Subject: driverless scouting vehicle for orchards

Hello,

We run fruit farms and want a small driverless, battery-electric utility vehicle on wheels. It should drive the rows day and night, record trunks and canopy all round, and carry instruments that change with the season. Our people now walk these rows, and we cannot find enough of them. We expect to take 60 vehicles a year.

It must pass under low branches and through our gates: at most 1,600 mm long, 1,000 mm wide and 1,200 mm high, with 100 mm of ground clearance. The headlands are tight, so it has to turn round inside a 2 m circle. Keep it below 150 kg empty.

The payload is 50 kg, bolted on top with four M8 screws, 400 mm across by 500 mm along. We need about 6 km/h, 15 degree slopes with the payload, and five hours on a charge at an average draw of 350 W. Our chargers are for 48 V packs.

It will meet wet grass, dust, spray and ruts. The electrics need IP54. Branches will catch the highest part with up to 300 N. It must notice things close to its nose, and behind it when it backs out of a row.

Somebody walking behind must be able to stop it by hand, and an operator from a distance. A stop must not depend on software, and the vehicle must then hold itself on the slope. With a dead battery we must still be able to tow it, with a pull of up to 1,700 N.

We aim at 20,000 euros a vehicle for parts and labour, and at most 30,000 euros of one-off tooling. Our own mechanics will service it, so a failed wheel drive should come off without stripping the vehicle.

Regards,
Orchard operations

---

**What the orchard asks of the wheels**

1. I size everything at the limits: 150 kg plus 50 kg makes 200 kg. Ruts will at times leave the vehicle on two diagonal wheels, with 981 N on each. I assume a grip of 0.7 and a rolling resistance of 0.1.

2. **Skid steering.** With steered front wheels at 35 degrees and a 920 mm wheelbase, the turning radius is 920/tan 35° = 1,314 mm to the centreline alone, far outside a 2 m circle. Four fixed, driven wheels turn on the spot, and the nose then sweeps about 1.6 m. The price is torque, because the tyres scrub.

3. **Torque per wheel**, on 400 mm tyres:
   - Climbing 15 degrees: (508 + 190) N × 0.2 m / 4 = 35 N m.
   - Turning on the spot: the track is 720 mm, so 0.79 of the grip acts along the wheel. 0.79 × 0.7 × 490 N × 0.2 m, plus 10 N m of rolling, gives 64 N m.
   - The same turn on a diagonal: 128 N m.

   Turning sets the drive, not climbing.

**Four drives that fit beside the battery**

4. One motor a side with chains would halve the motors, but each would need 128 N m in every level turn, and the chains would run in soil. I put one drive in each wheel.

5. The motor is a bought frameless unit, 115 mm across with a 50 mm stack, giving 8.2 N m rated and 18.3 N m at its limit. Driving the wheel directly would take a stack seven times as long. A 5:1 stage gives only 18.3 × 5 × 0.95 = 87 N m. One planetary stage with 17, 46 and 109 teeth gives 7.41:1, so 57 N m rated and 128 N m peak.

6. At the peak each sun mesh carries 18.3 N m / 8.5 mm / 3 = 718 N. With a form factor of 0.3, that is 718/(11 × 1 × 0.3) = 218 MPa at the tooth root. The sun is induction-hardened 42CrMo4, and the planets are case-hardened 16MnCr5.

7. Two 32005 taper roller bearings stand back to back with load centres 38 mm apart. A sideways skid on a diagonal gives 687 N × 0.2 m = 137 N m, or 3.6 kN at each bearing, and up to 4.5 kN at the outer one with the wheel's own load.

8. A spring-applied 8 N m brake on the motor shaft holds 59 N m at the wheel. Standing on a diagonal on the slope needs 51 N m.

**A tub with a keel**

9. The 48 V, 50 Ah pack (230 × 440 × 250 mm) is the heaviest single piece, so it lies lowest, in a keel 252 mm wide outside. Above the keel the tub widens in steps over the tyres, with 36 mm between tyre and skirt. The electronics stand on two decks beyond the pack's ends.

10. At 6 km/h the soft tyres are the suspension; springs and arms would add cost and width. Each wheel plate is 8 mm thick and stands on two 20 × 25 × 5 mm beams, with a ledge and an upright stay above. The diagonal load acts 106 mm outside the plate's middle: 104 N m, taken as 620 N in the beams and 620 N in the ledge, 167.5 mm apart. A sideways skid, with 687 N at the ground, adds up to 1,280 N in the beams and 590 N in the ledge. A flat gusset takes the fore-and-aft force into the keel.

11. The payload bolts to rivet nuts in two bent hoops of 25 × 3 mm square tube, through plugged holes in the hood. The skin carries none of it. Plates 6 mm thick spread the legs' moments over the tub's shelf.

**Seeing over the payload and under the nose**

12. Cameras alone fail at night, so two spinning lidars map the rows. The upper one stands on a 50 mm post, with its window 184 mm above the roof, clear of low payloads. The lower one looks out just above the roof, 100 mm behind the post. A camera in a pod watches the ground ahead, three range sensors above it look out level, and two ultrasonic sensors watch behind.

13. A 300 N branch at the top of the upper lidar puts 300 × 0.330 = 99 N m on the post's foot. With the post tipping on its rim, that pulls about 1.2 kN in each of the two far M5 screws, which bear about 8 kN even in class 8.8.

**Stopping and towing without software**

14. Two rear buttons, a safety radio and the tow switch open both channels of a safety relay. It cuts the brake coils and the controllers' torque inputs directly. For towing, a key switch connects the brakes to a socket for an outside 24 V battery. Each tow eye is 6 mm thick with 11 mm beside its hole: 1,700/(2 × 11 × 6) = 13 MPa, where even beside a weld 65 is allowed.

**Making 60 a year on little tooling**

Large shell moulds would use up much of the tooling sum, so the skin is flat facets.

- Shell, nose, pod and tub: 5052 sheet, 1.5 to 3 mm, laser cut, folded, TIG welded and powder coated. Bends keep an inside radius of one thickness.
- Wheel plates, ledges, gussets, keel plates, hoop feet: laser-cut 5052 plate.
- Beams and stays: sawn 6063 sections. Hoops: bent 6061-T4.
- Drive housings: turned 6061, anodised, with related seats cut in one chucking. At 240 drives a year I avoid casting patterns.
- Gears and shafts: turned; external teeth hobbed, ring teeth shaped.
- Rims: spun 5052 halves, bolted together round the tyre.
- Mast: turned, milled or laser-cut 6061, anodised black.
- Bought: motors, brakes, encoders, bearings, seals, tyres, battery, controllers, computer, sensors, relay and panel fittings.

**Cables**

- Each drive has one 13 mm hybrid cable with a keyed plug. It passes a grommet in the keel, and a loop lets the drive come out far enough to be unplugged.
- Two ducts beside the battery carry the harness. The upper lidar's cable runs outside the post and enters through glands.

**Assembly**

1. Weld and coat the frame; set rivet nuts, grommets, drain valves and tapes.
2. Fit pod and nose to the front bulkhead.
3. Build each drive on the bench, turning the sun into mesh before the end shield closes it. Bolt it on with six M6 screws and plug it in.
4. Lower the battery between the hoops (475 mm free for 440 mm) and strap it down.
5. Fit both decks, skirts, rear panel and mast.
6. Slide the shell on under the lower lidar, then fit the wheels.

For service the shell slides off with the mast in place. A drive comes out sideways once its wheel is off.

**Check against the brief**

- Size: met, 1,442 × 874 × 1,046 mm.
- Turning circle: met on level ground, about 1.6 m.
- Ground clearance: 112 mm under the wheel plates on unloaded tyres; to be tested loaded. If the tyres sink more than 12 mm, they need more pressure or a larger size.
- Mass: I estimate about 137 kg, below 150 kg; to be weighed.
- Speed: met, 80 rpm × π × 0.4 m = 6.0 km/h.
- Payload and bolt pattern: pattern met. Strength to be tested: with a 2 mm wall I estimate 69 MPa at the hoop legs in a stop on a diagonal, against a welded yield of 80. The hoops' 3 mm wall brings the same moment down to 52 MPa, for 0.8 kg more. Their M8 rivet nuts are the long kind, for 3 to 5.5 mm, as the coat takes the wall past the short kind's 3 mm; their hold must still be tried.
- Slope: met, 35 of 57 N m on four wheels. On a diagonal it takes 70 N m, which is short-time duty.
- Turning at 200 kg: 64 N m exceeds the 57 rated, so it is short-time duty. On a diagonal it takes the whole 128 N m peak, and slightly more at the rear wheel, since the payload sits 70 mm behind the middle. There a fully loaded turn may stall. The navigation must therefore be set to break off a stalled turn and drive straight on to even ground first, which even on the slope takes only the 70 N m above; to be tested fully loaded.
- Five hours: met at 350 W, 2,400 Wh × 0.8 / 350 W = 5.5 h. Steady full speed on soft ground takes 329 W at the wheels alone, so the run is shorter there.
- 48 V charging: not shown yet. The pack is 48 V LiFePO4 with a 58 V, 20 A socket. To ask the orchard: what end voltage, current and plug do the chargers have?
- IP54: to be tested. It covers the tub; nose and pod are drained and hold sealed sensors. The drives, outside the tub, have O-rings and shaft seals and must pass too. With a payload on, its spacers must also seal the hood's four 30 mm holes. Each vehicle therefore needs some parts that the model doesn't have yet: four round spacers, 20 mm across and 20 mm long, and four rubber grommets with a 19 mm bore, which take the place of the blind plugs. A sealing washer under each screw's head and another on each spacer keep rain out of the spacers' bores.
- Branch load: to be tested. The post's screws hold by the working above; the sheet riser under the mast's foot is not worked out, and must be before release.
- Sensing: to be tested. By night the camera needs a lamp, which is still to be added to the model; without it the range sensors, at 437 mm, may miss low things near the nose. The post hides about 29 degrees ahead from the lower lidar, and a payload hides the rear from it. One taller than about 180 mm hides the rear from the upper lidar too, and the view all round is then missed. To ask the orchard: how tall will the instruments stand? The height limit allows 150 mm more post, which the model doesn't have, with 300 × 0.480 = 144 N m at its foot, for which the riser must then be worked out.
- Stops, brakes and towing: provided; every stop path to be tested.
- Drive service: met.
- Cost: not costed; vehicle and tooling must be priced against the 20,000 and 30,000 euros before release. Folded sheet, turned housings, and one drive design used four times serve it.

The tightest frame joint is the beams' welded root. With a 3 mm wall I estimate 61 MPa there on a bump, against 65 allowed beside a weld, which is too little margin for a joint that holds a wheel. The beams' 5 mm wall by section modulus brings the same load down to at most 61 × 1,232/1,542 = 49 MPa. The keel's 2.5 mm wall, to which they are welded, gains nothing from that, so a 4 mm plate inside the keel backs it at each wheel. The plate is welded round its edge and through a hole behind each beam. Wall and plate together stand (2.5³ + 4³)/(4 × 2.5²) = 3.2 times the bending that the bare wall would. The stress in the wall itself must still be worked out, and the joint stays the first thing to test.

design.py (build123d, millimetres) builds the pieces and their assembly, and ends with product, the parts list, where each made piece names the folder of its shop programs. Its other words: bodies: what moves as one, the first standing still; joins: how the copies of a body hold; joints: a tree, each at 0 in the pose drawn; couples: gears, screws, belts and cables; rolls: how it runs on the floor; cables: drawn only; order: each copy with the way it comes from, and how far; show: about six seconds of the product at work; along: threaded on before the wire is fixed; carries: the load of its use; yearly: how many are made in a year; spec: the ratings, loads, sizes and flows of such a product; drives: what moves each axis; tools: tool points with their payload. Part 1 of 4:

FILE: design.py
"""Orchard utility vehicle: four driven wheels, skid steering, two lidars. The nose points to -y; +x is its left."""

import functools
import math

from build123d import *


SIDES = (-1, 1)  # right, left
X, Y, Z = Vector(1, 0, 0), Vector(0, 1, 0), Vector(0, 0, 1)
UP = (Align.CENTER, Align.CENTER, Align.MIN)
DOWN = (Align.CENTER, Align.CENTER, Align.MAX)

# Fasteners: ISO metric coarse threads, medium clearance holes, self-clinching nuts
PITCH = {3: 0.5, 4: 0.7, 5: 0.8, 6: 1, 8: 1.25, 10: 1.5, 12: 1.75}
CLEAR = {3: 3.4, 4: 4.5, 5: 5.5, 6: 6.6, 8: 9, 10: 11, 12: 13.5}
CLINCH_HOLE = {3: 4.2, 4: 5.4, 5: 6.4, 6: 8.7}
GLAND, GLAND_PITCH = 16, 1.5  # cable glands, M16 x 1.5
RIVET_NUTS, RIVET_HEAD = {6: (9, 13, 11.2, 6.5), 8: (11, 16, 13.9, 8)}, 1.5  # flat head: hole, head, depth once set, thread; the head's height
GROMMETS = {  # hole, sheet, and the x and diameter of each bore, which closes round its plug or cable
    "Keel": (36, 2.5, [(0, 25)]), "Pod": (20, 2.5, [(-3.5, 5), (4, 4)]), "Post": (20, 3, [(-3, 3), (3, 3)]), "Pedestal": (20, 3, [(0, 6)]),
}

# Running gear
TYRE_D, TYRE_W = 400, 154
TRACK, WHEELBASE = 720, 920
AXLE_Z = TYRE_D / 2
AXLES = (-WHEELBASE / 2, WHEELBASE / 2)
LUGS, LUG_H, LUG_W = 17, 13, 22  # lugs on each half of the tread
RIM_D, RIM_W, RIM_FLANGE_D, RIM_T, RIM_LIP = 203, 132, 237, 3, 10  # 8 inch bead seat
RIM_PCD, RIM_BOLTS = 156, 8
STUD_PCD, STUDS = 100, 4  # wheel studs, M12
VALVE_Z, VALVE_ANGLE, VALVE_R, VALVE_REACH = 20, 45, 81, 33  # the tube's bent TR87 valve stands in the inner half, 18 off the tyre's middle
VALVE_SLOT, VALVE_HOLE = 11, 13

# Skin: corners of the facets on the inside of the sheet, left half
SKIN, SEAM = 2, 0.1  # sheet, and how far a cut edge stands back from a weld seam
NOSE_GAP = 0.8  # between shell and nose, which part here
TAPE_W, TAPE, TAPE_GAP = 9, 6, 4.3  # foam tape under the skin, and the gap that squeezes it by 28 %
LAP_TAPE = 2  # under the shell's side laps and the rear panel, which are screwed down on the heads of rivet nuts and squeeze it by 25 %
HALF_W, SHELL_REAR, SHELL_FRONT, SHELL_LOW = 368, 547, -540, 506
WAIST = Vector(HALF_W, -195, 678)  # the ridge, where the hood meets the brow
SHOULDER = Vector(322, -215, 743)
CROWN_X, CROWN_Z = 116, 761
SEAM_SIDE = Vector(HALF_W, SHELL_FRONT, 579)  # the seam, where the brow meets the nose
SEAM_CORNER_Y, SEAM_CORNER_Z = -565, 657
SEAM_CROWN = Vector(CROWN_X, -598, 670)
NOSE_KNEE = Vector(150, -717, 588)
NOSE_LOW = 456
NOSE_TIP = Vector(163, -780, NOSE_LOW)
NOSE_CORNER = Vector(334, -672, NOSE_LOW)
NOSE_HEEL_Y, NOSE_HEEL_Z = -567, 490
SLOT = [(60, -365), (80, -377), (80, -490), (62, -515)]  # half width and y of the roof recess
SLOT_REAR, SLOT_FRONT = -218, -610
SHELL_SCREWS_Y, SHELL_SCREW_Z = (-510, -180, 50, 280, 510), 517
NOSE_SCREW_Y, NOSE_SCREW_Z = -560, 511
BROW_SCREW_X, BROW_SCREW_Y = 79, -580
CHEEK_SCREWS = (0.3, 0.62)  # along the seam, from the side up
NOSE_DRAIN, NOSE_DRAINS = 10, [(side * x, y) for side in SIDES for x, y in ((240, -565), (225, -705))]  # between pod and tyres
ANTENNA_X, ANTENNA_Y = -240, -473
PLUG_HOLE = 30  # for the flat plugs in the skin
SKIRTS = {"front": (-537, -196), "middle": (-195, 34), "rear": (35, 525)}
SKIRT_TOP, SKIRT_SCREW_Z, SKIRT_RETURN_X = 505, 493, 312
SKIRT_UNDER_X, SKIRT_UNDER_Y = 326, (-300, -90)

# Pod
POD_FACE_TOP, POD_FACE_LOW = Vector(170, -742, 400), Vector(166, -703, 234)
POD_CHAMFER = Vector(43, 58, 0)  # the cut corner, seen from above
POD_LOW_X, POD_FLOOR, POD_CHIN_Y = 189, 216, -680
POD_BAND_Y, POD_BAND_LOW, POD_TOP = -756, 414, 456
POD_FLANGE, POD_SCREWS = 34, ((176, 280), (189, 370))
WINDOWS_X, WINDOW_Z, WINDOW_W, WINDOW_H = (-132, 0, 132), 437, 54, 19
PANE_W, PANE_H, PANE_T = 62, 25, 2
SENSOR_SHELF_Z, SENSOR_W, SENSOR_DEEP, SENSOR_H, SENSOR_PITCH = 424, 58, 24, 26, 48
CAMERA_Z, CAMERA_HOLE, CAMERA_SCREWS = 348, 52, ((-53, 9), (53, 9))
CAMERA_BRACKET, CAMERA_RECESS, CAMERA_LENS_HOLE = (126, 70, 15), (56, 11), 32
CAMERA_EARS = ((-36, -12), (36, -12))
VISOR_TOP, VISOR_LOW, VISOR_H = 116, 72, 12

# Mast
MAST_Y, LOW_LIDAR_Y = -400, -300
FOOT_Z, FOOT_T, FOOT_W, FOOT_FRONT, FOOT_REAR = 701, 15, 100, -450, -250
FOOT_SCREWS = [(x, MAST_Y + y) for x in (-35, 35) for y in (-30, 30)]
POST_D, POST_L, POST_BORE, POST_PILOT, POST_PCD, POST_RING = 50, 180, 16, 25, 37, 101
PEDESTAL_D, PEDESTAL_FOOT_D, PEDESTAL_H, PEDESTAL_BORE, PEDESTAL_PILOT, PEDESTAL_PCD = 94, 76, 44, 34, 42, 60
PILOT_H, POST_THREAD = 3, 14
COLLAR_D, COLLAR_H, FOOT_PIN, FOOT_PIN_X = 66, 12, (8, 50), 40
TRAY_W, TRAY_T, TRAY_POCKET_D, TRAY_FLOOR, LID_T, LID_SCREW = 172, 20, 156, 5, 6, 73
LIDAR_D, LIDAR_PCD, LIDAR_PLUG_Y = 140, 100, -45
LIDARS = {"upper": (25, 63, 36), "lower": (14, 42, 38)}  # heights of base, window and cap
AERIALS = ((-62, 20), (62, 20))
TRAY_Z = FOOT_Z + FOOT_T + POST_L
LIDAR_Z, LOW_LIDAR_Z = TRAY_Z + TRAY_T + LID_T, FOOT_Z + FOOT_T + PEDESTAL_H

# Frame: outside faces of the welded tub
PLATE = 2.5
TUB_FRONT, TUB_REAR = SHELL_FRONT + PLATE, 537
KEEL_X, KEEL_Z, WING_Z, TUB_X, SHELF_Z, LIP_X, LIP_Z = 126, 130, 300, 215, 438, HALF_W - RIVET_HEAD, 535
TUB_SECTION = [(TUB_X, WING_Z), (TUB_X, 378), (300, SHELF_Z), (351, SHELF_Z), (LIP_X, 473)]
MOUNT_X, WHEEL_PLATE_T, WHEEL_PLATE_W, WHEEL_PLATE_LOW, WHEEL_PLATE_TOP = 258, 8, 184, 112, 308
LEDGE_T = 6
BEAM_W, BEAM_H, BEAM_WALL, BEAM_Y = 20, 25, 5, 67.5
KEEL_PLATE, KEEL_PLATE_AT, KEEL_PLATE_WELDS = (4, 180, 50), (446, 136), ((-52, 14), (80, 14))  # size, its y and z in the keel, and its holes for plug welds
GUSSET_L, GUSSET_TOE, GUSSET_T, GUSSET_Z = 130, 10, 3, 133
TOW_EYE, TOW_EYE_HOLE, TOW_EYE_Z = (90, 30, 6), 22, 200  # length of its foot, reach to the hole and thickness
BAFFLE_Y, BAFFLE_T, EDGE_GRIP = -500, 1.5, 5
STAY_D, STAY_WALL, STAY_X, STAY_Y = 20, 3, 244, -62
HOOPS_Y, HOOP_X, HOOP_TOP, HOOP_TUBE, HOOP_WALL, HOOP_R = (-180, 320, 524.5), 325, 747, 25, 3, 75
HOOP_FOOT, HOOP_FOOT_R, HOOP_FOOT_PLAY = (40, 100, 6), 8, 0.8
PAD_X, PAYLOAD_X = 90, 200
WELL_X, WELL_Z, WELL_FRONT = 97, 620, -625
RISER_FRONT, RISER_REAR, RISER_BASE_X, RISER_T = -505, -240, 78, 3
WELL_WINDOW, WELL_DRAIN, DRAIN_HOLE, DRAINS_Y = (110, 220), 14, 10, (-500, 0, 500)
MAST_GLAND, BULKHEAD_GLAND_Z = (37, -592), 508
POD_GROMMET_Z, NOSE_FLOOR_SCREWS = 350, ((-150, 474), (150, 474))
BATTERY, MAT_T, MAT_W, MATS_X, PARTITION_Y = (230, 440, 250), 3, 40, (-85, 85), 223
HANDLES_Y, HANDLE_W, HANDLE_H, HANDLE_D = (-70, 70), 130, 42, 14
STRAPS_Y, STRAP_W, STRAP_SCREW_X, PAD_T = (-130, 130), 40, 150, 10
DECK_W, DECK_L, DECK_T, DECK_Y, DECK_SCREW = 408, 276, 5, 390, (186, 96)
DECK_WINDOWS = [((-70, -457), 170, 90), ((-70, -320), 160, 86), ((115, -478), 80, 44)]
DECK_Z = WING_Z + PLATE + DECK_T
PANEL_LOW, PANEL_SCREWS = 455, [(side * x, z) for side in SIDES for x in (85, 250) for z in (502, 710)]
HATCH_W, HATCH_H, HATCH_R, HATCH_Z = 590, 172, 15, 606
PANEL_Z, STOPS_X, FILTERS_X, ISOLATOR_X, CHARGE_X = 630, (-270, 270), (-165, 165), -55, 55
LOW_ROW_Z, TOW_SWITCH_X, TOW_SOCKET_X, RESET_X = 555, -70, 0, 70
PANEL_HOLE = 22.3  # IEC 60947-5-1
SONARS_X, SONAR_Z, SONAR_DEEP = (-90, 90), 420, 30

# Wheel drive. Its z runs outward along the axle from the face of the wheel plate
MODULE, SUN_TEETH, PLANET_TEETH, PLANETS, BACKLASH = 1, 17, 46, 3, 0.1
RING_TEETH = SUN_TEETH + 2 * PLANET_TEETH
RATIO = 1 + RING_TEETH / SUN_TEETH
ORBIT = MODULE * (SUN_TEETH + PLANET_TEETH) / 2
GEAR_Z, GEAR_W, RING_Z, RING_W, TOOTH_LEAD = 42.5, 11, 41.5, 13, 0.8
BUSH_BORE, BUSH_D, BUSH_L, BUSH_TIGHT = 12, 16, 12, 0.03  # sintered bush, ISO 2795; its bore closes to H7 as it is pressed in
PIN_PLAY, PLANET_END_PLAY, PIN_TIGHT, PIN_HOLES = 0.04, 0.4, 0.03, {"ring": 8, "carrier": 10}
CARRIER_D, CARRIER_TOP, CARRIER_RING_D, CARRIER_RING_BORE, CARRIER_RING_T = 86, 63, 82, 44, 4
CASE_D, CASE_SPIGOT, CASE_PCD, CASE_REAR, GEAR_ROOM = 142, 136, 124, -46, 112
DOWEL_D, DOWEL_SLIP, DOWELS = 4, 4.1, {"ring": (30, 13), "shield": (12, 7)}  # ISO 8734: length, and how much of it stands in the motor case
DOWEL_TIGHT, DOWEL_UNDER = 0.01, 0.02  # m6; a hole in aluminium is reamed so much under size
MOUNT_FLANGE_D, MOUNT_FLANGE_T, MOUNT_PCD = 174, 10, 160
STATOR_Z, SHIELD_Z, PILLAR_L, PILLAR_THREAD, COVER_SEAT, COVER_END = 16, -51, 70, 8, -36, 4
COVER_Z, COVER_LIP = SHIELD_Z - PILLAR_L - COVER_END, COVER_SEAT - 0.5
FRONT_BEARING_Z, REAR_BEARING_Z, WHEEL_BEARINGS_Z = 24, -46, (66, 95)
BEARINGS = {6804: (20, 32, 7), 6002: (15, 32, 9), 32005: (25, 47, 15)}  # ISO 15 and ISO 355: bore, outside and width
CUP_W, CUP_BORE, CUP_ANGLE = 11.5, 37.4, 16  # of the taper roller bearing
SEAT_TIGHT, SEAT_SLIP, JOURNAL_TIGHT = 0.02, 0.01, 0.01  # N7 for the wheel bearings' cups, H6 for the motor bearings, k5
WAVE_WASHER, WAVE_H, WAVE_ROOM = (31.6, 26.4, 0.4), 1.8, 1.6  # it is 3 high when free, and presses on the rear bearing with 50 N
ROTOR_HUB_Z, GEAR_CASE_FACE, SEAL_Z = -6, 71, 118
HUB_Z, HUB_FLANGE_Z, HUB_FACE, HUB_NUT_Z, HUB_PILOT, HUB_WASHER_T = 120, 125, 137, 146, 48, 6
FINS_Z, FIN_ROOT, FIN_GAP = (-26, -20, -14), 124, 4.15
ENCODER_PLATE_T, LEAD_R, LEAD_HOLE = 4, 55, 6
LEADS = {104: 3.3, 115: 3.3, 126: 3.3, 137: 4.2}  # angle and diameter: three phases of 2.5 mm2, then Hall sensors and thermistor
DRIVE_SOCKET, DRIVE_SOCKET_R, DRIVE_PLUG, PLUG_END, HYBRID_D = 25, 48, 23, 58, 13  # M25 x 1.5 in the cover, M23 x 1 for the plug
SHIELD_T, SHIELD_THREAD, CASE_THREAD = 6.5, 13, 12
SHIELD_RECESS = 1.5  # the brake's hub runs clear of the friction face
KEYS = {"rotor": (6, 6, 20, 20, 3.5, 7), "brake": (5, 5, 16, 14, 3, -61), "hub": (8, 7, 22, 25, 4, 132.5)}  # DIN 6885 A: b, h, l, shaft, depth, z
O_RING_Z, O_RING_GROOVE = (-42.5, 33.5), (133, 2.65)  # for a 2 mm cord
O_RING_LEAD, O_RING_LEAD_ANGLE = 2.5, 25  # of the two bores that slide over these rings
CAP_D, CAP_BORE, CAP_H, CAP_RING, CAP_RING_Z = 56, 45, 35, 41.5, 148  # the hub cap sits on an O-ring of the same cord, squeezed by 12 %
CAP_VENT_D = 1.5
SEALING_RING_T = 1
TYRE_Z = TRACK / 2 - MOUNT_X

# Electrics: place on the deck, size and the pitch of two M4 screws along y
UNITS = {
    "Motor controller": ([(-85, 322), (85, 322)], (140, 104, 34), 120),
    "Main fuse": ([(-115, 455)], (36, 76, 30), 92),
    "Contactor": ([(-52, 455)], (56, 56, 58), 72),
    "Branch fuse": ([(-2, 455)], (28, 60, 24), 76),
    "Converter 24 V": ([(48, 455)], (64, 76, 32), 92),
    "Converter 12 V": ([(117, 455)], (64, 76, 32), 92),
    "Safety relay": ([(165, 450)], (23, 98, 120), 110),
    "Computer": ([(-70, -457)], (190, 108, 56), 124),
    "Board box": ([(-70, -320)], (180, 106, 60), 120),
    "Network switch": ([(115, -478)], (100, 60, 28), 76),
    "Navigation unit": ([(115, -390)], (70, 50, 24), 66),
    "Safety radio": ([(115, -305)], (90, 50, 26), 66),
}
EAR_T = {**dict.fromkeys(UNITS, 3), "Safety relay": 3.6}  # the relay stands over the tub's wing, so its screws end inside the plate
PORT_H, ISOLATOR_DEEP, ISOLATOR_STUDS, SOCKET_DEEP, TOW_SWITCH_DEEP = 8, 44, 26, 34, 56
PORTS = {  # sockets and terminals on top of each unit: x, y, cable diameter
    "Motor controller": {"plus": (-45, 36, 8), "minus": (0, 36, 8), "bus": (45, 36, 5), "stop": (22, 36, 4), "brake": (-22, 36, 5),
        "right": (-35, -32, HYBRID_D), "left": (35, -32, HYBRID_D)},
    "Main fuse": {"in": (0, -22, 9), "out": (0, 22, 9)},
    "Contactor": {"in": (0, 17, 9), "right": (-14, -12, 8), "left": (14, -12, 8), "feed": (18, 12, 4), "coil": (-18, 12, 4), "mirror": (0, 0, 4)},
    "Branch fuse": {"in": (0, 14, 4), "out": (0, -14, 4)},
    "Converter 24 V": {"plus": (-20, 24, 4), "minus": (-20, -24, 4), "link": (20, 24, 5), "board": (20, -24, 5), "fan": (0, 0, 3)},
    "Converter 12 V": {"in": (0, 24, 5), "out": (0, -24, 5)},
    "Safety relay": {name: (6 * SIDES[k % 2], 16 * (k // 2) - 40, d) for k, (name, d) in enumerate([
        ("stop right", 4), ("board", 5), ("stop left", 4), ("radio", 5), ("mirror", 4), ("out 1", 3), ("tow", 4), ("out 2", 3), ("back 1", 3), ("back 2", 3), ("reset", 4)])},
    "Computer": {"supply": (0, 40, 5), "switch": (55, -40, 4), "board": (-45, 40, 5), "network": (75, -40, 6), "navigation": (40, 40, 4),
        "aerial": (67, 40, 3), "camera": (-70, -40, 5), "range": (20, -40, 4), "sonar": (-22, 40, 4)},
    "Network switch": {"supply": (30, -15, 4), "computer": (-30, -15, 6), "upper": (0, 15, 8), "lower": (30, 15, 6)},
    "Navigation unit": {"computer": (-18, 0, 4), "antenna": (18, 0, 3)},
    "Safety radio": {"relay": (30, 0, 5), "aerial": (0, 0, 3)},
    "Battery": {"plus": (-70, 185, 9), "minus right": (-30, 185, 8), "minus left": (30, 185, 8), "minus small": (0, 185, 4), "charge": (90, 185, 7)},
}
DUCT, DUCT_X, DUCT_WALL = (40, 390, 30), 190, 1.5
BOX_WALL, BOX_GLANDS_Y, BOX_GLAND_Z = 3, (-24, 0, 24), 16
FILTER_W, FILTER_FLOOR, FILTER_WALL, FILTER_T, LOUVRE_T = 104, 3, 2, 8, 9
BOARD, BOARD_HOLES, BOARD_Z = (150, 90, 1.6), [(x, y) for x in (-70, 70) for y in (-40, 40)], 10

# Frameless motor
MOTOR_OD = 115  # stator's outer diameter
MOTOR_STACK = 50  # length of the lamination stack
MOTOR_LEN = 63.0  # stator's length over both end windings
MOTOR_GAP_D = 87  # stator's inner diameter
MOTOR_GAP = 0.6  # air gap between rotor and stator
MOTOR_BORE = 72  # rotor's bore
MOTOR_RIM = 2.8  # bare rim on the stack's end faces, outside the windings
MOTOR_SLOTS = 24  # stator slots
MOTOR_POLES = 28  # rotor poles
MOTOR_HALL = 3  # Hall sensors, hung from a board over the upper windings down to the rotor's magnets; 0 if none
MOTOR_BOARD = 2.5  # height that the sensor board adds at +z

# Spring-applied brake
BRAKE_OD = 103  # coil body's diameter
BRAKE_L = 42.8  # length from the mounting face
BRAKE_PCD = 90  # circle of the three mounting screws
BRAKE_HOLE = 5.3  # hole for a mounting screw
BRAKE_SLEEVE = 9  # diameter of the spacer sleeves round the screws
BRAKE_FLANGE = 0  # thickness of the steel flange on z = 0; 0 if the disc rubs on the machine's own face
BRAKE_DISC = 7  # friction disc's thickness
BRAKE_PLATE = 6  # armature plate's thickness
BRAKE_GAP = 0.2  # air gap when braked
BRAKE_BORE = 14  # hub's bore, H7
BRAKE_KEY = 5  # keyway's width
BRAKE_KH = 2.3  # keyway's depth in the hub
BRAKE_HUB = 30  # hub's outer diameter
BRAKE_HL = 20  # hub's length
BRAKE_WIRE = 1.6  # lead's outer diameter

# Magnetic encoder
ENCODER_D = 31.83  # ring diameter over its magnetic rim
ENCODER_BORE = 12  # bore, H7
ENCODER_WIDE = 10  # width of the magnetic rim
ENCODER_HUB = 22  # hub diameter
ENCODER_TALL = 18  # ring height with its hub
ENCODER_SET = 3  # set screws, two at 90 degrees
ENCODER_VERNIER = 0  # poles on a second track, by which the reader knows its place in the turn; 0 if incremental
ENCODER_GAP = 0.5  # air gap as drawn
ENCODER_RL = 35  # reader length, along the rim
ENCODER_RH = 25  # reader depth, away from the ring
ENCODER_RT = 10  # reader thickness, along the shaft
ENCODER_RS = 28  # between the reader's two M3 screws
ENCODER_RX = 17  # from the reader's sensing face to its screws
ENCODER_CABLE = 4.5  # cable diameter

# Shaft seal, DIN 3760
SEAL_D = 30  # shaft diameter
SEAL_OD = 52  # outer diameter, of the housing's bore
SEAL_W = 7  # width
SEAL_DUST = 1  # dust lips: 0 for type A, 1 for type AS

# Emergency stop button
STOP_D = 22  # threaded body in the hole
STOP_COLLAR = 29.5  # collar diameter
STOP_COLLAR_H = 11  # collar height
STOP_HEAD = 40  # mushroom head diameter
STOP_HEAD_H = 19  # head height
STOP_RISE = 39  # head's top above the panel, without a key
STOP_TRAVEL = 5  # travel to the latch
STOP_KEY_D = 0  # lock barrel in the head, 0 for twist release
STOP_PANEL = 2  # panel thickness that it is drawn for
STOP_MAX_PANEL = 5  # thickest panel
STOP_NUT = 29  # fixing ring diameter
STOP_NUT_H = 6  # fixing ring height
STOP_DEEP = 47  # depth behind the panel's front, without solder tabs
STOP_BLOCK_W = 10  # width of one contact block
STOP_BLOCK_L = 38  # length of the contact blocks
STOP_BLOCKS = 2  # contact blocks side by side
STOP_SCREW = 5.5  # head of a terminal screw, turned from behind (0: solder tabs)
STOP_TERM_W = 0  # solder tab's width (0: screw terminals)
STOP_TERM_T = 0  # solder tab's thickness
STOP_TERM_L = 0  # solder tab's length

# Fan
FAN_S = 92  # side of the square frame
FAN_T = 25  # depth of the frame
FAN_P = 82.5  # pitch of the four screw holes
FAN_HOLE = 4.3  # screw hole
FAN_FL = 4  # thickness of each of the two flanges
FAN_BORE = 88.2  # air duct's inner diameter
FAN_HUB = 37  # rotor hub's diameter
FAN_BLADES = 7  # blades
FAN_ARMS = 4  # struts that hold the motor
FAN_ARM = 3  # depth of the struts
FAN_WIRE = 1.4  # lead's outer diameter


# ---------------------------------------------------------------- ways of building


def other(p):
    """The same corner on the other side of the vehicle."""
    return Vector(-p.X, p.Y, p.Z)


def handed(facets, side):
    """Facets of the left side, for the side asked for."""
    return [[Vector(c) if side > 0 else other(Vector(c)) for c in facet] for facet in facets]


def whole(half):
    """A facet across the middle, from the corners of its left half."""
    return [Vector(c) for c in half] + [other(Vector(c)) for c in reversed(half)]


def sides_of(ring):
    return list(zip(ring, ring[1:] + ring[:1]))


def normal(ring):
    return sum((a.cross(b) for a, b in sides_of(list(ring))), Vector()).normalized()


def on_facet(corners, x=None, y=None, z=None):
    """The point in the plane of a facet that has the two given coordinates."""
    n, known = normal(corners), Vector(x or 0, y or 0, z or 0)
    way = X if x is None else Y if y is None else Z
    return known + way * ((corners[0] - known).dot(n) / way.dot(n))


def meet(*facets):
    """The corner that the planes of three facets share."""
    (a, p), (b, q), (c, r) = ((normal(f), normal(f).dot(f[0])) for f in facets)
    return (b.cross(c) * p + c.cross(a) * q + a.cross(b) * r) / a.dot(b.cross(c))


def spot(point, way, x_dir=None):
    """A place for a hole or a fastener, with its z along way."""
    return Plane(origin=point, x_dir=x_dir, z_dir=way).location


def circle_of(pcd, count, z=0, start=0, flip=False):
    """Places on a bolt circle about z."""
    return [Rot(0, 0, start + 360 * k / count) * Pos(pcd / 2, 0, z) * Rot(180 * flip, 0, 0) for k in range(count)]


def at_angles(radius, angles, flip=False):
    """Places on a circle about z."""
    return [circle_of(2 * radius, 1, start=angle, flip=flip)[0] for angle in angles]


def inset(line, distance):
    """A line of corners in a plane, moved to its left."""
    points = [complex(*corner) for corner in line]
    left = [1j * (b - a) / abs(b - a) for a, b in zip(points, points[1:])]
    shifts = [left[0], *((u + v) / (1 + (u.conjugate() * v).real) for u, v in zip(left, left[1:])), left[-1]]
    return [(p.real, p.imag) for p in (point + shift * distance for point, shift in zip(points, shifts))]


def along_y(section, y0, y1):
    """The facets of a folded section of (x, z) corners."""
    return [[(a[0], y0, a[1]), (b[0], y0, b[1]), (b[0], y1, b[1]), (a[0], y1, a[1])] for a, b in zip(section, section[1:])]


def fold(facets, thickness, way, back=0.0):
    """Adds a folded sheet. The metal lies on that side of the first facet to which way points. Each further facet is bent
    from the first one that shares an edge with it, at an inside radius of one thickness. Cut edges stand back by back."""
    rings, bends, setback = [], [], {}
    for k, facet in enumerate(facets):
        ring = [Vector(c) for c in facet]
        shared = [(j, i, edge) for j, done in enumerate(rings)
            for i, edge in enumerate(sides_of(done)) if edge in sides_of(ring) or edge[::-1] in sides_of(ring)]
        if shared[0][2] in sides_of(ring) if shared else normal(ring).dot(way) < 0:
            ring.reverse()
        rings.append(ring)
        if shared:
            j, i, (a, b) = shared[0]
            axis, n, m = (b - a).normalized(), normal(rings[j]), normal(ring)
            angle = math.atan2(n.cross(m).dot(axis), n.dot(m))
            radius = thickness if angle > 0 else -2 * thickness
            own = sides_of(ring).index((b, a))
            setback[j, i] = setback[k, own] = radius * math.tan(angle / 2)
            bends.append((j, i, k, own, axis, angle, radius))
    flats = []
    for k, ring in enumerate(rings):
        inward = [normal(ring).cross((b - a).normalized()) for a, b in sides_of(ring)]
        flat = []
        for i, corner in enumerate(ring):
            (u, p), (v, q) = ((inward[e], setback.get((k, e % len(ring)), back)) for e in (i - 1, i))
            c = u.dot(v)
            flat.append(corner + (u * (p - c * q) + v * (q - c * p)) / (1 - c * c))
        flats.append(flat)
        extrude(Face(Wire.make_polygon(flat)), thickness, dir=normal(ring))
    for j, i, k, own, axis, angle, radius in bends:
        (a, b), (d, c), n = sides_of(flats[j])[i], sides_of(flats[k])[own], normal(rings[j])
        start, end = a + axis * max((c - a).dot(axis), 0), b + axis * min((d - b).dot(axis), 0)
        section = Face(Wire.make_polygon([start, end, end + n * thickness, start + n * thickness]))
        revolve(section, Axis(start - n * radius, axis * math.copysign(1, angle)), abs(math.degrees(angle)))


def pierce(places, d, reach=4):
    """Holes through a sheet."""
    with Locations(*places):
        Hole(d / 2, reach)


def drill(places, d, depth):
    with Locations(*places):
        Cylinder(d / 2, depth, align=DOWN, mode=Mode.SUBTRACT)


def pointed(places, d, depth):
    """Blind holes that end in the drill's point."""
    drill(places, d, depth)
    with Locations(*places), Locations((0, 0, -depth)):
        Cone(0, d / 2, 0.3 * d, align=DOWN, mode=Mode.SUBTRACT)


def tap(places, d, depth):
    """Blind threads; the tap drill runs on for three pitches."""
    drill(places, d, depth)
    drill(places, d - PITCH[d], depth + 3 * PITCH[d])


def window(places, width, height, radius, reach=4):
    """Openings with round corners through a sheet."""
    for place in places:
        with BuildSketch(Plane(place)) as opening:
            RectangleRounded(width, height, radius)
        extrude(opening.sketch, reach, both=True, mode=Mode.SUBTRACT)


def steps(z, *lands, bore=False, edge=0.5):
    """A turned contour as (diameter, z) corners, from lands of (diameter, the z where it ends), with a chamfer on each standing edge."""
    contour, out = [], -1 if bore else 1
    for k, (d, end) in enumerate(lands):
        before, after = (out * (d - lands[j][0]) / 2 if 0 <= j < len(lands) else 2 * edge for j in (k - 1, k + 1))
        lead, trail = (min(edge, rise / 2) for rise in (before, after))
        contour += [(d - 2 * out * lead, z), (d, z + lead)] if lead > 0 else [(d, z)]
        contour += [(d, end - trail), (d - 2 * out * trail, end)] if trail > 0 else [(d, end)]
        z = end
    return contour


def turn(outside, inside=None, mode=Mode.ADD):
    """Revolves what lies between two contours about z."""
    inside = inside or [(0, outside[0][1]), (0, outside[-1][1])]
    revolve(Face(Wire.make_polygon([(d / 2, 0, z) for d, z in [*outside, *reversed(inside)]])), Axis.Z, mode=mode)


def groove(root, mouth, z, width):
    turn([(mouth, z), (mouth, z + width)], [(root, z), (root, z + width)], Mode.SUBTRACT)


def tube(outside, bore, z0, z1):
    turn([(outside, z0), (outside, z1)], [(bore, z0), (bore, z1)])


def key_place(name):
    """The floor of a shaft's keyway, which faces +x; its x runs along the shaft."""
    _, _, _, shaft, depth, z = KEYS[name]
    return spot((shaft / 2 - depth, 0, z), X, Z)


def shaft_keyway(name):
    width, height, length = KEYS[name][:3]
    with BuildSketch(Plane(key_place(name))) as slot:
        SlotOverall(length, width)
    extrude(slot.sketch, height, mode=Mode.SUBTRACT)


def keyway_top(name):
    _, height, _, shaft, depth, _ = KEYS[name]
    return shaft / 2 - depth + height + 0.3


def hub_keyway(name):
    with Locations((0, 0, KEYS[name][5])):
        Box(keyway_top(name), KEYS[name][0], 60, align=(Align.MIN, Align.CENTER, Align.CENTER), mode=Mode.SUBTRACT)


def flank(teeth, low, high, thicker, count):
    """Points (radius, angle in degrees from the tooth's middle) up a 20 degree involute flank."""
    pitch, pressure = MODULE * teeth / 2, math.radians(20)
    base = pitch * math.cos(pressure)
    involute = lambda r: math.tan(a := math.acos(min(base / r, 1))) - a
    radii = [max(low, base) + (high - max(low, base)) * k / (count - 1) for k in range(count)]
    return [(r, math.degrees((math.pi * MODULE / 2 + thicker) / (2 * pitch) + involute(pitch) - involute(r))) for r in [low] * (low < base) + radii]


def polar(radius, angle):
    return Vector(radius, 0, 0).rotate(Axis.Z, angle)


def toothed(teeth, low, high, thicker, z):
    """The face of a spur gear with a tooth on +x."""
    rise, edges = flank(teeth, low, high, thicker, 3), []
    for k in range(teeth):
        middle, step = 360 * k / teeth, 360 / teeth
        up, down = ([polar(r, middle + way * a) for r, a in rise] for way in (-1, 1))
        for side in (up, down):
            edges += [Edge.make_three_point_arc(*side[-3:])] + [Edge.make_line(*side[:2])] * (len(side) > 3)
        edges += [Edge.make_three_point_arc(up[-1], polar(high, middle), down[-1]), Edge.make_line(down[0], polar(low, middle + step - rise[0][1]))]
    return Pos(0, 0, z) * Face(Wire(edges))


def spur(teeth, z):
    return toothed(teeth, MODULE * (teeth / 2 - 1.25), MODULE * (teeth / 2 + 1), -BACKLASH, z)


# ---------------------------------------------------------------- shell, nose and skirts

BROW_CHAMFER = [WAIST, SEAM_SIDE, SHOULDER]
SEAM_CORNER = on_facet(BROW_CHAMFER, y=SEAM_CORNER_Y, z=SEAM_CORNER_Z)
BROW_SLOPE = [SHOULDER, SEAM_CORNER, SEAM_CROWN]
CROWN = on_facet(BROW_SLOPE, x=CROWN_X, z=CROWN_Z)
BROW_MIDDLE = [CROWN, SEAM_CROWN, other(SEAM_CROWN)]
NOSE_TOP = [SEAM_CROWN, NOSE_KNEE, other(NOSE_KNEE)]
NOSE_CHEEK = [SEAM_SIDE, NOSE_CORNER, SEAM_CORNER]
NOSE_WING = [NOSE_KNEE, NOSE_TIP, NOSE_CORNER]
NOSE_PEAK = meet(NOSE_CHEEK, NOSE_WING, [SEAM_CORNER, SEAM_CROWN, NOSE_KNEE])
NOSE_FLAT = on_facet(NOSE_CHEEK, y=NOSE_CORNER.Y + 6, z=NOSE_LOW)  # a flat lies between the two bends that meet here
NOSE_SIDE = [SEAM_SIDE, Vector(HALF_W, SHELL_FRONT, NOSE_HEEL_Z), NOSE_FLAT]
NOSE_FLOOR_Z = NOSE_LOW + 1
PANEL_Y = TUB_REAR + PLATE + RIVET_HEAD
ROOF = [(HALF_W, WAIST.Z), (SHOULDER.X, SHOULDER.Z), (CROWN_X, CROWN_Z)]
ARCH = [(side * x, z) for side in (1, -1) for x, z in [(HALF_W, LIP_Z), *ROOF][::side]]  # the hood's inside above the tub's lips
WELL_REAR = HOOPS_Y[0] - HOOP_TUBE / 2 - PLATE


def outward(facet):
    n = normal(facet)
    return n if n.dot(facet[0] - Vector(0, -300, 400)) > 0 else -n


def skin_spot(facet, point, side=1):
    """A place on the inside of a facet, looking out."""
    return spot(*handed([[point, outward(facet)]], side)[0])


def shell_screws(side, ys=SHELL_SCREWS_Y):
    return [spot((side * HALF_W, y, SHELL_SCREW_Z), X * side) for y in ys]


def skirt_screws(side, ys=SHELL_SCREWS_Y):
    return [spot((side * LIP_X, y, SKIRT_SCREW_Z), X * side) for y in ys]


def under_screws(side, ys=SKIRT_UNDER_Y):
    return [spot((side * SKIRT_UNDER_X, y, SHELF_Z), -Z) for y in ys]


def nose_screw(side):
    return skin_spot(NOSE_SIDE, on_facet(NOSE_SIDE, y=NOSE_SCREW_Y, z=NOSE_SCREW_Z), side)


def brow_screw(side):
    return skin_spot(BROW_MIDDLE, on_facet(BROW_MIDDLE, x=BROW_SCREW_X, y=BROW_SCREW_Y), side)


def behind_seam(facet, share, distance):
    """A point in a facet beside the seam between the brow's chamfer and the nose's cheek."""
    seam = SEAM_CORNER - SEAM_SIDE
    away = normal(facet).cross(seam).normalized()
    return SEAM_SIDE + seam * share + away * math.copysign(distance, away.dot(sum(facet, Vector()) / 3 - SEAM_SIDE))


def cheek_screws(side):
    return [skin_spot(BROW_CHAMFER, behind_seam(BROW_CHAMFER, share, 17), side) for share in CHEEK_SCREWS]


ANTENNA, BROW_PLUG = (skin_spot(BROW_SLOPE, on_facet(BROW_SLOPE, x=-ANTENNA_X, y=ANTENNA_Y), side) for side in SIDES)
ROOF_SLOPE = [CROWN, SHOULDER, SHOULDER + Y]
ROOF_PLUGS = [skin_spot(ROOF_SLOPE, on_facet(ROOF_SLOPE, x=PAYLOAD_X, y=y), side) for y in HOOPS_Y[:2] for side in SIDES]


def make_hood():
    rear = lambda p: Vector(p.X, SHELL_REAR, p.Z)
    sill = Vector(HALF_W, WAIST.Y, SHELL_LOW)
    half = [[a, b, rear(b), rear(a)] for a, b in ((CROWN, SHOULDER), (SHOULDER, WAIST), (WAIST, sill))]
    roof = whole([rear(CROWN), CROWN, (SLOT[0][0], CROWN.Y, CROWN_Z), (SLOT[0][0], SLOT_REAR, CROWN_Z)])
    with BuildPart() as hood:
        fold([roof, *half, *handed(half, -1)], SKIN, Z, SEAM)
        pierce([p for side in SIDES for p in shell_screws(side, SHELL_SCREWS_Y[1:])], CLEAR[6])
        pierce(ROOF_PLUGS, PLUG_HOLE)  # over the payload's threads in the hoops
    return hood.part


def make_brow(side):
    crown, corner, flank_end = (p + (ridge - p).normalized() * NOSE_GAP for p, ridge in ((SEAM_CROWN, CROWN), (SEAM_CORNER, SHOULDER), (SEAM_SIDE, WAIST)))
    recess = [on_facet(BROW_MIDDLE, x=x, y=y) for x, y in [(SLOT[0][0], CROWN.Y), *SLOT, (SLOT[-1][0], crown.Y)]]
    facets = [
        [SHOULDER, corner, crown, CROWN],
        [CROWN, *recess, crown],
        [WAIST, flank_end, corner, SHOULDER],
        [WAIST, flank_end, (HALF_W, flank_end.Y, SHELL_LOW), (HALF_W, WAIST.Y, SHELL_LOW)],
    ]
    with BuildPart() as brow:
        fold(handed(facets, side), SKIN, Z, SEAM)
        pierce(shell_screws(side, SHELL_SCREWS_Y[:1]), CLEAR[6])
        pierce([brow_screw(side)], CLEAR[6])
        pierce(cheek_screws(side), CLEAR[3])
        if side < 0:
            pierce([ANTENNA], 13)
        else:
            pierce([BROW_PLUG], PLUG_HOLE)
    return brow.part


def make_nose_band():
    half = [
        [NOSE_KNEE, NOSE_TIP, NOSE_CORNER, NOSE_PEAK],
        [NOSE_PEAK, NOSE_CORNER, NOSE_FLAT, SEAM_SIDE, SEAM_CORNER],
        [*NOSE_SIDE[:2], on_facet(NOSE_SIDE, y=NOSE_HEEL_Y, z=NOSE_LOW), NOSE_FLAT],
    ]
    with BuildPart() as band:
        fold([whole([NOSE_KNEE, NOSE_TIP]), *half, *handed(half, -1)], SKIN, -Y, SEAM)
        pierce([nose_screw(side) for side in SIDES], CLEAR[5])
    return band.part


def make_nose_top():
    notch = [on_facet(NOSE_TOP, x=SLOT[-1][0] - inset, y=y) for inset, y in ((6, SLOT_FRONT), (0, SEAM_CROWN.Y))]
    half = [[SEAM_CROWN, SEAM_CORNER, NOSE_PEAK, NOSE_KNEE]]
    with BuildPart() as top:
        fold([whole([*notch, SEAM_CROWN, NOSE_KNEE]), *half, *handed(half, -1)], SKIN, Z, SEAM)
    return top.part


def make_nose_floor():
    top = NOSE_FLOOR_Z + SKIN
    heel, flange = on_facet(NOSE_SIDE, y=NOSE_HEEL_Y - 6, z=top), Vector(NOSE_CORNER.X, SHELL_FRONT - SKIN, top)
    flap = [flange, *(on_facet(NOSE_SIDE, y=y, z=z) - X * 1.2 for y, z in ((NOSE_HEEL_Y, top), (flange.Y, NOSE_HEEL_Z + SKIN)))]  # it shuts the heel against the tyre's spray
    flat, corner = (meet(NOSE_CHEEK, facet, [heel, flange, other(flange)]) for facet in (NOSE_SIDE, NOSE_WING))
    tip = on_facet(NOSE_WING, x=NOSE_TIP.X, z=top)
    cut_back = lambda point, *toward: [point + (p - point).normalized() * 5 for p in toward]  # clear of the band's bends
    with BuildPart() as floor:
        outline = [*flap[:2], heel, *cut_back(flat, heel), *cut_back(corner, tip), *cut_back(tip, corner, other(tip))]
        fold([whole(outline), whole([flange, flange + Z * 28]), flap, *handed([flap], -1)], SKIN, -Z, SEAM / 2)
        pierce([spot((x, SHELL_FRONT, z), Y) for x, z in NOSE_FLOOR_SCREWS], CLINCH_HOLE[6])
        pierce([Pos(x, y, top) for x, y in NOSE_DRAINS], NOSE_DRAIN)
    return floor.part


def make_nose_tab():
    edge = [Vector(BROW_SCREW_X + x, SEAM_CROWN.Y, SEAM_CROWN.Z) for x in (-14, 14)]
    leg = lambda facet, y: [*edge, *(on_facet(facet, x=p.X, y=y) for p in reversed(edge))]
    with BuildPart() as tab:
        fold([leg(BROW_MIDDLE, BROW_SCREW_Y + 14), leg(NOSE_TOP, SLOT_FRONT - 5)], SKIN, -Z)
        pierce([brow_screw(1)], CLINCH_HOLE[6])
    return tab.part


def make_cheek_tab(side):
    ends = (CHEEK_SCREWS[0] - 0.12, CHEEK_SCREWS[1] + 0.12)
    leg = lambda facet, reach: [behind_seam(facet, share, d) for share, d in zip(ends + ends[::-1], (0, 0, reach, reach))]
    with BuildPart() as tab:
        fold(handed([leg(BROW_CHAMFER, 27), leg(NOSE_CHEEK, 18)], side), SKIN, -Z)
        pierce(cheek_screws(side), CLINCH_HOLE[3])
    return tab.part


def make_skirt(which, side):
    y0, y1 = SKIRTS[which]
    section = [(LIP_X, SKIRT_TOP), TUB_SECTION[-1], TUB_SECTION[-2], (SKIRT_RETURN_X, SHELF_Z)]
    with BuildPart() as skirt:
        fold(handed(along_y(section, y0, y1), side), SKIN, X * side)
        pierce([*skirt_screws(side, [y for y in SHELL_SCREWS_Y if y0 < y < y1]), *under_screws(side, [y for y in SKIRT_UNDER_Y if y0 < y < y1])], CLEAR[6])
    return skirt.part


def panel_spot(x, z=PANEL_Z):
    """A place on the outside of the rear panel."""
    return spot((x, PANEL_Y + SKIN, z), Y, -X)


FAN_SCREWS = [panel_spot(middle + x * FAN_P / 2, PANEL_Z + z * FAN_P / 2) for middle in FILTERS_X for x in SIDES for z in SIDES]
FILTERS = [panel_spot(x) for x in FILTERS_X]  # inlet and outlet
TOW_SWITCH, TOW_SOCKET, RESET = (panel_spot(x, LOW_ROW_Z) for x in (TOW_SWITCH_X, TOW_SOCKET_X, RESET_X))


def make_rear_panel():
    outline = [(x, PANEL_Y, z) for x, z in [(TUB_SECTION[-2][0], PANEL_LOW), (HALF_W, TUB_SECTION[-1][1]), *ROOF]]
    with BuildPart() as panel:
        fold([whole(outline)], SKIN, Y, TAPE_GAP)
        pierce([panel_spot(x, z) for x, z in PANEL_SCREWS], CLEAR[6])
        pierce([*map(panel_spot, (*STOPS_X, ISOLATOR_X, CHARGE_X)), TOW_SWITCH, TOW_SOCKET, RESET], PANEL_HOLE)
        pierce(FAN_SCREWS, CLEAR[4])
        pierce(FILTERS, round(FAN_BORE))
    return panel.part


# ---------------------------------------------------------------- sensor pod

POD_REAR = SHELL_FRONT - SKIN
POD_FACE = [POD_FACE_TOP, POD_FACE_LOW, other(POD_FACE_LOW)]
POD_TOP_CORNER = POD_FACE_TOP + POD_CHAMFER
POD_LOW_CORNER = POD_FACE_LOW + POD_CHAMFER * ((POD_LOW_X - POD_FACE_LOW.X) / POD_CHAMFER.X)
BAND_FRONT = Vector(POD_FACE_TOP.X, POD_BAND_Y, POD_BAND_LOW)
CAMERA = spot(on_facet(POD_FACE, x=0, z=CAMERA_Z), outward(POD_FACE), X)
VISOR = spot(on_facet(POD_FACE, x=0, z=POD_FACE_TOP.Z - 0.5), outward(POD_FACE), X) * Pos(0, 0, SKIN)
WINDOWS = [spot((x, POD_BAND_Y, WINDOW_Z), -Y, X) for x in WINDOWS_X]
SENSOR_FRONT = POD_BAND_Y + PANE_T + 0.5
SENSORS = [Pos(x, SENSOR_FRONT + SENSOR_DEEP / 2, SENSOR_SHELF_Z) for x in WINDOWS_X]
SENSOR_SCREWS = [p * Pos(side * SENSOR_PITCH / 2, 0, 0) for p in SENSORS for side in SIDES]


def pod_rear(p):
    return Vector(p.X, POD_REAR, p.Z)


def pod_screws(side):
    return [spot((side * x, SHELL_FRONT, z), Y) for x, z in POD_SCREWS]


def make_pod_band():
    top, corner = lambda p: Vector(p.X, p.Y, POD_TOP), BAND_FRONT + POD_CHAMFER
    rear = Vector(corner.X, SHELL_FRONT - 0.5, POD_FACE_TOP.Z)
    half = [[BAND_FRONT, corner, top(corner), top(BAND_FRONT)], [top(corner), corner, POD_TOP_CORNER, rear, top(rear)]]
    with BuildPart() as band:
        fold([whole([BAND_FRONT, top(BAND_FRONT)]), *half, *handed(half, -1)], SKIN, -Y, SEAM)
        window(WINDOWS, WINDOW_W, WINDOW_H, 6)
    return band.part


def make_pod_brim():
    foot = POD_FACE_TOP + (BAND_FRONT - POD_FACE_TOP).normalized() * SKIN / 2  # it stands on the outer edge of the face
    half = [[BAND_FRONT, foot, foot + POD_CHAMFER, BAND_FRONT + POD_CHAMFER]]
    with BuildPart() as brim:
        fold([whole([BAND_FRONT, foot]), *half, *handed(half, -1)], SKIN, -Y, SEAM)
    return brim.part


def make_pod_face():
    with BuildPart() as face:
        fold([whole([POD_FACE_TOP, POD_FACE_LOW])], SKIN, -Y, SEAM)
        window([CAMERA], CAMERA_HOLE, CAMERA_HOLE + 2, 21)
        pierce([CAMERA * Pos(*p) for p in CAMERA_SCREWS], CLEAR[5])
    return face.part


def make_camera_visor():
    with BuildPart() as visor:
        with BuildSketch():
            Polygon((VISOR_TOP / 2, 0), (-VISOR_TOP / 2, 0), (-VISOR_LOW / 2, -VISOR_H), (VISOR_LOW / 2, -VISOR_H), align=None)
        extrude(amount=SKIN)
    return visor.part


def make_pod_cheek(side):
    high, low = pod_rear(POD_TOP_CORNER), pod_rear(POD_LOW_CORNER)
    inboard = (high - low).cross(Y).normalized() * POD_FLANGE
    facets = [[POD_TOP_CORNER, POD_LOW_CORNER, low, high], [POD_FACE_TOP, POD_FACE_LOW, POD_LOW_CORNER, POD_TOP_CORNER],
        [high, low, low + inboard, high + inboard]]
    with BuildPart() as cheek:
        fold(handed(facets, side), SKIN, X * side, SEAM)
        pierce(pod_screws(side), CLINCH_HOLE[6])
    return cheek.part


def make_pod_chin():
    rise = POD_FACE_LOW.Z - POD_FLOOR
    front = Vector(POD_FACE_LOW.X - 10, POD_CHIN_Y, POD_FLOOR)
    corner = front + POD_CHAMFER * ((POD_LOW_X - rise - front.X) / POD_CHAMFER.X)
    rear = lambda p: Vector(p.X, SHELL_FRONT - 0.5, p.Z)
    half = [[front, corner, POD_LOW_CORNER, POD_FACE_LOW], [corner, rear(corner), rear(POD_LOW_CORNER), POD_LOW_CORNER]]
    with BuildPart() as chin:
        fold([whole([front, corner, rear(corner)]), whole([front, POD_FACE_LOW]), *half, *handed(half, -1)], SKIN, -Z, SEAM)
        pierce([Pos(0, -600, POD_FLOOR)], 6)  # drain
    return chin.part


def make_sensor_shelf():
    with BuildPart() as shelf:
        with Locations((0, POD_BAND_Y, SENSOR_SHELF_Z)):
            Box(2 * BAND_FRONT.X - 4, SENSOR_DEEP + 6, SKIN, align=(Align.CENTER, Align.MIN, Align.MAX))
        pierce(SENSOR_SCREWS, CLINCH_HOLE[3])
    return shelf.part


def make_pane():
    with BuildPart() as pane:
        with BuildSketch():
            RectangleRounded(PANE_W, PANE_H, 4)
        extrude(amount=PANE_T)
    return pane.part


def make_camera_bracket():
    with BuildPart() as bracket:
        Box(*CAMERA_BRACKET, align=DOWN)
        drill([Pos()], *CAMERA_RECESS)
        drill([Pos()], CAMERA_LENS_HOLE, CAMERA_BRACKET[2])
        drill([Pos(*p) for p in CAMERA_SCREWS], 5, CAMERA_BRACKET[2])
        drill([Pos(*p) for p in CAMERA_EARS], 4, CAMERA_BRACKET[2])
    return bracket.part


# ---------------------------------------------------------------- mast

POST = (steps(-PILOT_H, (POST_PILOT - 0.06, 0), (POST_D, POST_L), (POST_PILOT - 0.06, POST_L + PILOT_H)),
    [(POST_BORE, -PILOT_H), (POST_BORE, POST_L + PILOT_H)])
POST_GROOVE = (POST_D - 2, POST_D, POST_RING, 2)
COLLAR = (steps(0, (COLLAR_D, COLLAR_H)), steps(0, (POST_D + 0.1, COLLAR_H), bore=True))
POST_SCREWS = circle_of(POST_PCD, 4, start=45)
PEDESTAL = (
    steps(-PILOT_H, (PEDESTAL_PILOT - 0.06, 0), (PEDESTAL_FOOT_D, 8))[:-2] + [(PEDESTAL_FOOT_D, 8), (PEDESTAL_D, PEDESTAL_H - 18)] + steps(PEDESTAL_H - 18,
        (PEDESTAL_D, PEDESTAL_H))[2:],
    steps(-PILOT_H, (PEDESTAL_BORE, PEDESTAL_H), bore=True),
)
PEDESTAL_SCREWS = circle_of(PEDESTAL_PCD, 3, start=90)
LIDAR_SCREWS = circle_of(LIDAR_PCD, 3, start=90)
LID_SCREWS = [Pos(x * LID_SCREW, y * LID_SCREW) for x in SIDES for y in SIDES]
PEDESTAL_AT = Pos(0, LOW_LIDAR_Y - MAST_Y)
FOOT_SUNK = [*POST_SCREWS, *(PEDESTAL_AT * p for p in PEDESTAL_SCREWS)]
COUNTERBORE_D, COUNTERBORE = 10, 6


def make_mast_foot():
    with BuildPart() as foot:
        with BuildSketch():
            with Locations((0, (FOOT_FRONT + FOOT_REAR) / 2 - MAST_Y)):
                RectangleRounded(FOOT_W, FOOT_REAR - FOOT_FRONT, 6)
        extrude(amount=FOOT_T)
        pierce([Pos()], POST_PILOT, FOOT_T)
        pierce([PEDESTAL_AT], PEDESTAL_PILOT, FOOT_T)
        pierce([Pos(x, y - MAST_Y) for x, y in FOOT_SCREWS], CLEAR[6], FOOT_T)
        pierce(FOOT_SUNK, CLEAR[5], FOOT_T)
        pierce(FOOT_SUNK, COUNTERBORE_D, COUNTERBORE)
        pierce([Pos(FOOT_PIN_X, 0)], FOOT_PIN[0] - DOWEL_UNDER, FOOT_T)
    return foot.part

def make_mast_post():
    with BuildPart() as post:
        turn(*POST)
        groove(*POST_GROOVE)
        tap([p * Rot(180, 0, 0) for p in POST_SCREWS], 5, POST_THREAD)
        tap([Pos(0, 0, POST_L) * p for p in POST_SCREWS], 5, POST_THREAD)
    return post.part


def make_post_collar():
    with BuildPart() as collar:
        turn(*COLLAR)
    return collar.part


def make_pedestal():
    with BuildPart() as pedestal:
        turn(*PEDESTAL)
        pierce(PEDESTAL_SCREWS, CLEAR[5], PEDESTAL_H)
    return pedestal.part


def make_lidar_tray():
    with BuildPart() as tray:
        with BuildSketch():
            RectangleRounded(TRAY_W, TRAY_W, 6)
        extrude(amount=TRAY_T)
        drill([Pos(0, 0, TRAY_T)], TRAY_POCKET_D, TRAY_T - TRAY_FLOOR)  # room for plugs and leads
        pierce([Pos()], POST_PILOT, TRAY_T)
        pierce(POST_SCREWS, CLEAR[5], TRAY_T)
        pierce(LID_SCREWS, CLEAR[6], TRAY_T)
        pierce([Pos(*p) for p in AERIALS], CLEAR[8], TRAY_T)
        pierce([Pos(0, LIDAR_PLUG_Y)], GLAND, TRAY_T)
    return tray.part


def make_lidar_plate():
    with BuildPart() as plate:
        with BuildSketch():
            RectangleRounded(TRAY_W, TRAY_W, 6)
        extrude(amount=LID_T)
        pierce(LID_SCREWS, CLEAR[6], LID_T)
        pierce(LIDAR_SCREWS, 6, LID_T)
        pierce([Pos(0, LIDAR_PLUG_Y)], 20, LID_T)
    return plate.part


# ---------------------------------------------------------------- wheels

RIM_DEPTH = {"inner": HUB_FACE + RIM_T - (TYRE_Z - RIM_W / 2), "outer": TYRE_Z + RIM_W / 2 - HUB_FACE - RIM_T}
RIM_HOLE = HUB_PILOT + 0.4
RIM_SCREWS, RIM_STUDS = circle_of(RIM_PCD, RIM_BOLTS, start=180 / RIM_BOLTS), circle_of(STUD_PCD, STUDS, start=VALVE_ANGLE)
VALVE_SLOT_L, VALVE_SLOT_DEEP = RIM_D / 2 + 1 - VALVE_R, VALVE_Z + VALVE_SLOT / 2


def rim_line(half):
    """The dished side of a rim half as (radius, z) corners, and the radius of each bend."""
    seat, depth, lip = RIM_D / 2 - RIM_T, RIM_DEPTH[half] + RIM_T, RIM_FLANGE_D / 2 - RIM_T
    return [(RIM_HOLE / 2, RIM_T), (seat, RIM_T), (seat, depth), (lip, depth), (lip, depth + RIM_LIP - RIM_T)], (8, 6 + RIM_T, 6)


def make_rim(half):
    dished, radii = rim_line(half)
    shifts = ((0, -1), (1, -1), (1, -1), (1, -1), (1, 0))
    tyre_side = [(r + RIM_T * a, z + RIM_T * b) for (r, z), (a, b) in zip(dished, shifts)]
    with BuildPart() as rim:
        with BuildSketch(Plane.XZ) as section:
            Polygon(*dished, *reversed(tyre_side), align=None)
            for k, (radius, more) in enumerate(zip(radii, (RIM_T, -RIM_T, RIM_T)), 1):
                for corner, r in ((dished[k], radius), (tyre_side[k], radius + more)):
                    fillet(section.vertices().sort_by_distance(corner)[0], r)
        revolve(axis=Axis.Z)
        pierce(RIM_STUDS, CLEAR[12])
        pierce(RIM_SCREWS, CLEAR[8])
        if half == "outer":
            pierce([Pos(VALVE_R, 0)], VALVE_HOLE)
        else:  # open to the joint, so that the valve slides in with the tyre
            with BuildSketch():
                with Locations((VALVE_R + VALVE_SLOT_L / 2, 0)):
                    SlotCenterToCenter(VALVE_SLOT_L, VALVE_SLOT)
            extrude(amount=VALVE_SLOT_DEEP, mode=Mode.SUBTRACT)
    return rim.part


CAP_LEAD = 3  # at 20 degrees
HUB_CAP = (steps(0, (CAP_D, CAP_H), edge=1.5),
    [(CAP_BORE + 2 * CAP_LEAD * math.tan(math.radians(20)), 0), (CAP_BORE, CAP_LEAD), (CAP_BORE, CAP_H - 3), (0, CAP_H - 3), (0, CAP_H)])
CAP_GRIP = (CAP_D - 6, CAP_D, CAP_H - 14, 10)  # a groove for the fingertips
CAP_VENT = spot((CAP_GRIP[0] / 2, 0, CAP_GRIP[2] + CAP_GRIP[3] / 2), X)


def make_hub_cap():
    with BuildPart() as cap:
        turn(*HUB_CAP)
        groove(*CAP_GRIP)
        pierce([CAP_VENT], CAP_VENT_D)  # it lets out the air that would push the cap off
    return cap.part


def make_tyre():
    crown, half, bead, flange = TYRE_D / 2, TYRE_W / 2, RIM_D / 2 - 0.2, RIM_FLANGE_D / 2
    with BuildPart() as envelope:  # over the lugs
        with BuildSketch(Plane.YZ):
            with BuildLine():
                ThreePointArc((crown - 21, -half + 3), (crown, 0), (crown - 21, half - 3))
                Polyline((crown - 21, half - 3), (crown - 42, half - 3), (crown - 42, 3 - half), (crown - 21, 3 - half))
            make_face()
        revolve(axis=Axis.Z)
    with BuildPart() as lug:  # one bar of a chevron, from the middle of the tread to the shoulder
        with BuildSketch(Plane.YZ.offset(crown - 60)):
            with BuildLine():
                ThreePointArc((-38, -5), (5, 38), (33, half + 2))
                Line((33, half + 2), (33 - LUG_W, half + 2))
                ThreePointArc((33 - LUG_W, half + 2), (8 - LUG_W, 42), (-49, 6))
                Line((-49, 6), (-38, -5))
            make_face()
        extrude(amount=70)
        add(envelope.part, mode=Mode.INTERSECT)
    with BuildPart() as tyre:
        with BuildSketch(Plane.XZ):
            with BuildLine():
                Polyline((bead, 0), (bead, RIM_W / 2 - 7), (bead + 7, RIM_W / 2), (flange - 8, RIM_W / 2), (flange + 1, RIM_W / 2 + 3), (flange + 2, half - 4))
                ThreePointArc((flange + 2, half - 4), (crown - 56, half), (crown - 38, half - 4))
                ThreePointArc((crown - 38, half - 4), (crown - 29, half - 11), (crown - 23, half - 23))
                RadiusArc((crown - 23, half - 23), (crown - LUG_H, 0), 150)
                mirror(about=Plane.XZ)
            make_face()
        revolve(axis=Axis.Z)
        bars = (lug.part, Rot(0, 0, 180 / LUGS) * mirror(lug.part, Plane.XY, mode=Mode.PRIVATE))
        add([Rot(0, 0, 360 * k / LUGS) * bar for k in range(LUGS) for bar in bars])
        with BuildSketch(Plane.XZ):  # the room for the tube, between the beads
            with Locations((crown - 22, 0)):
                RectangleRounded(crown - 20 - bead + 12, TYRE_W - 32, 34, align=(Align.MAX, Align.CENTER))
        revolve(axis=Axis.Z, mode=Mode.SUBTRACT)
        tube(2 * bead + 4, 2 * bead, 16 - RIM_W / 2, RIM_W / 2 - 8)  # the inner tube, where it lies on the rim
    return tyre.part



DRIVES = [spot((side * MOUNT_X, y, AXLE_Z), X * side, Z) for y in AXLES for side in SIDES]
MOUNT_SCREWS = circle_of(MOUNT_PCD, 6, start=30)
KEEL_GROMMETS = [spot((side * (KEEL_X - PLATE / 2), y, AXLE_Z + DRIVE_SOCKET_R), X * side) for y in AXLES for side in SIDES]
POD_GROMMET = spot((0, SHELL_FRONT + PLATE / 2, POD_GROMMET_Z), Y, X)
RISER_GROMMETS = [Pos(0, y, FOOT_Z - RISER_T / 2) for y in (MAST_Y, LOW_LIDAR_Y)]
BULKHEAD_GLAND = spot((MAST_GLAND[0], SHELL_FRONT, BULKHEAD_GLAND_Z), -Y)
DRAINS = [Pos(0, y, KEEL_Z) for y in DRAINS_Y]
SONARS = [spot((x, TUB_REAR + PLATE, SONAR_Z), Y) for x in SONARS_X]
WELL_LINE = [(WELL_FRONT, on_facet(NOSE_TOP, x=0, y=WELL_FRONT).Z), (SEAM_CROWN.Y, SEAM_CROWN.Z), (CROWN.Y, CROWN_Z), (WELL_REAR, CROWN_Z)]  # the skin over the well's rim
DECK_SCREWS = [(x * DECK_SCREW[0], end * DECK_Y + y * DECK_SCREW[1]) for end in SIDES for x in SIDES for y in SIDES]
STRAP_SCREWS = [(x * STRAP_SCREW_X, y) for y in STRAPS_Y for x in SIDES]
BATTERY_Z = KEEL_Z + PLATE + MAT_T
STRAP_Z = BATTERY_Z + BATTERY[2] + 0.7 * PAD_T
BEAM_L = MOUNT_X - WHEEL_PLATE_T - KEEL_X
STAY_Z = WHEEL_PLATE_TOP + LEDGE_T
STAY_SLOPE = (TUB_SECTION[2][1] - TUB_SECTION[1][1]) / (TUB_SECTION[2][0] - TUB_X)
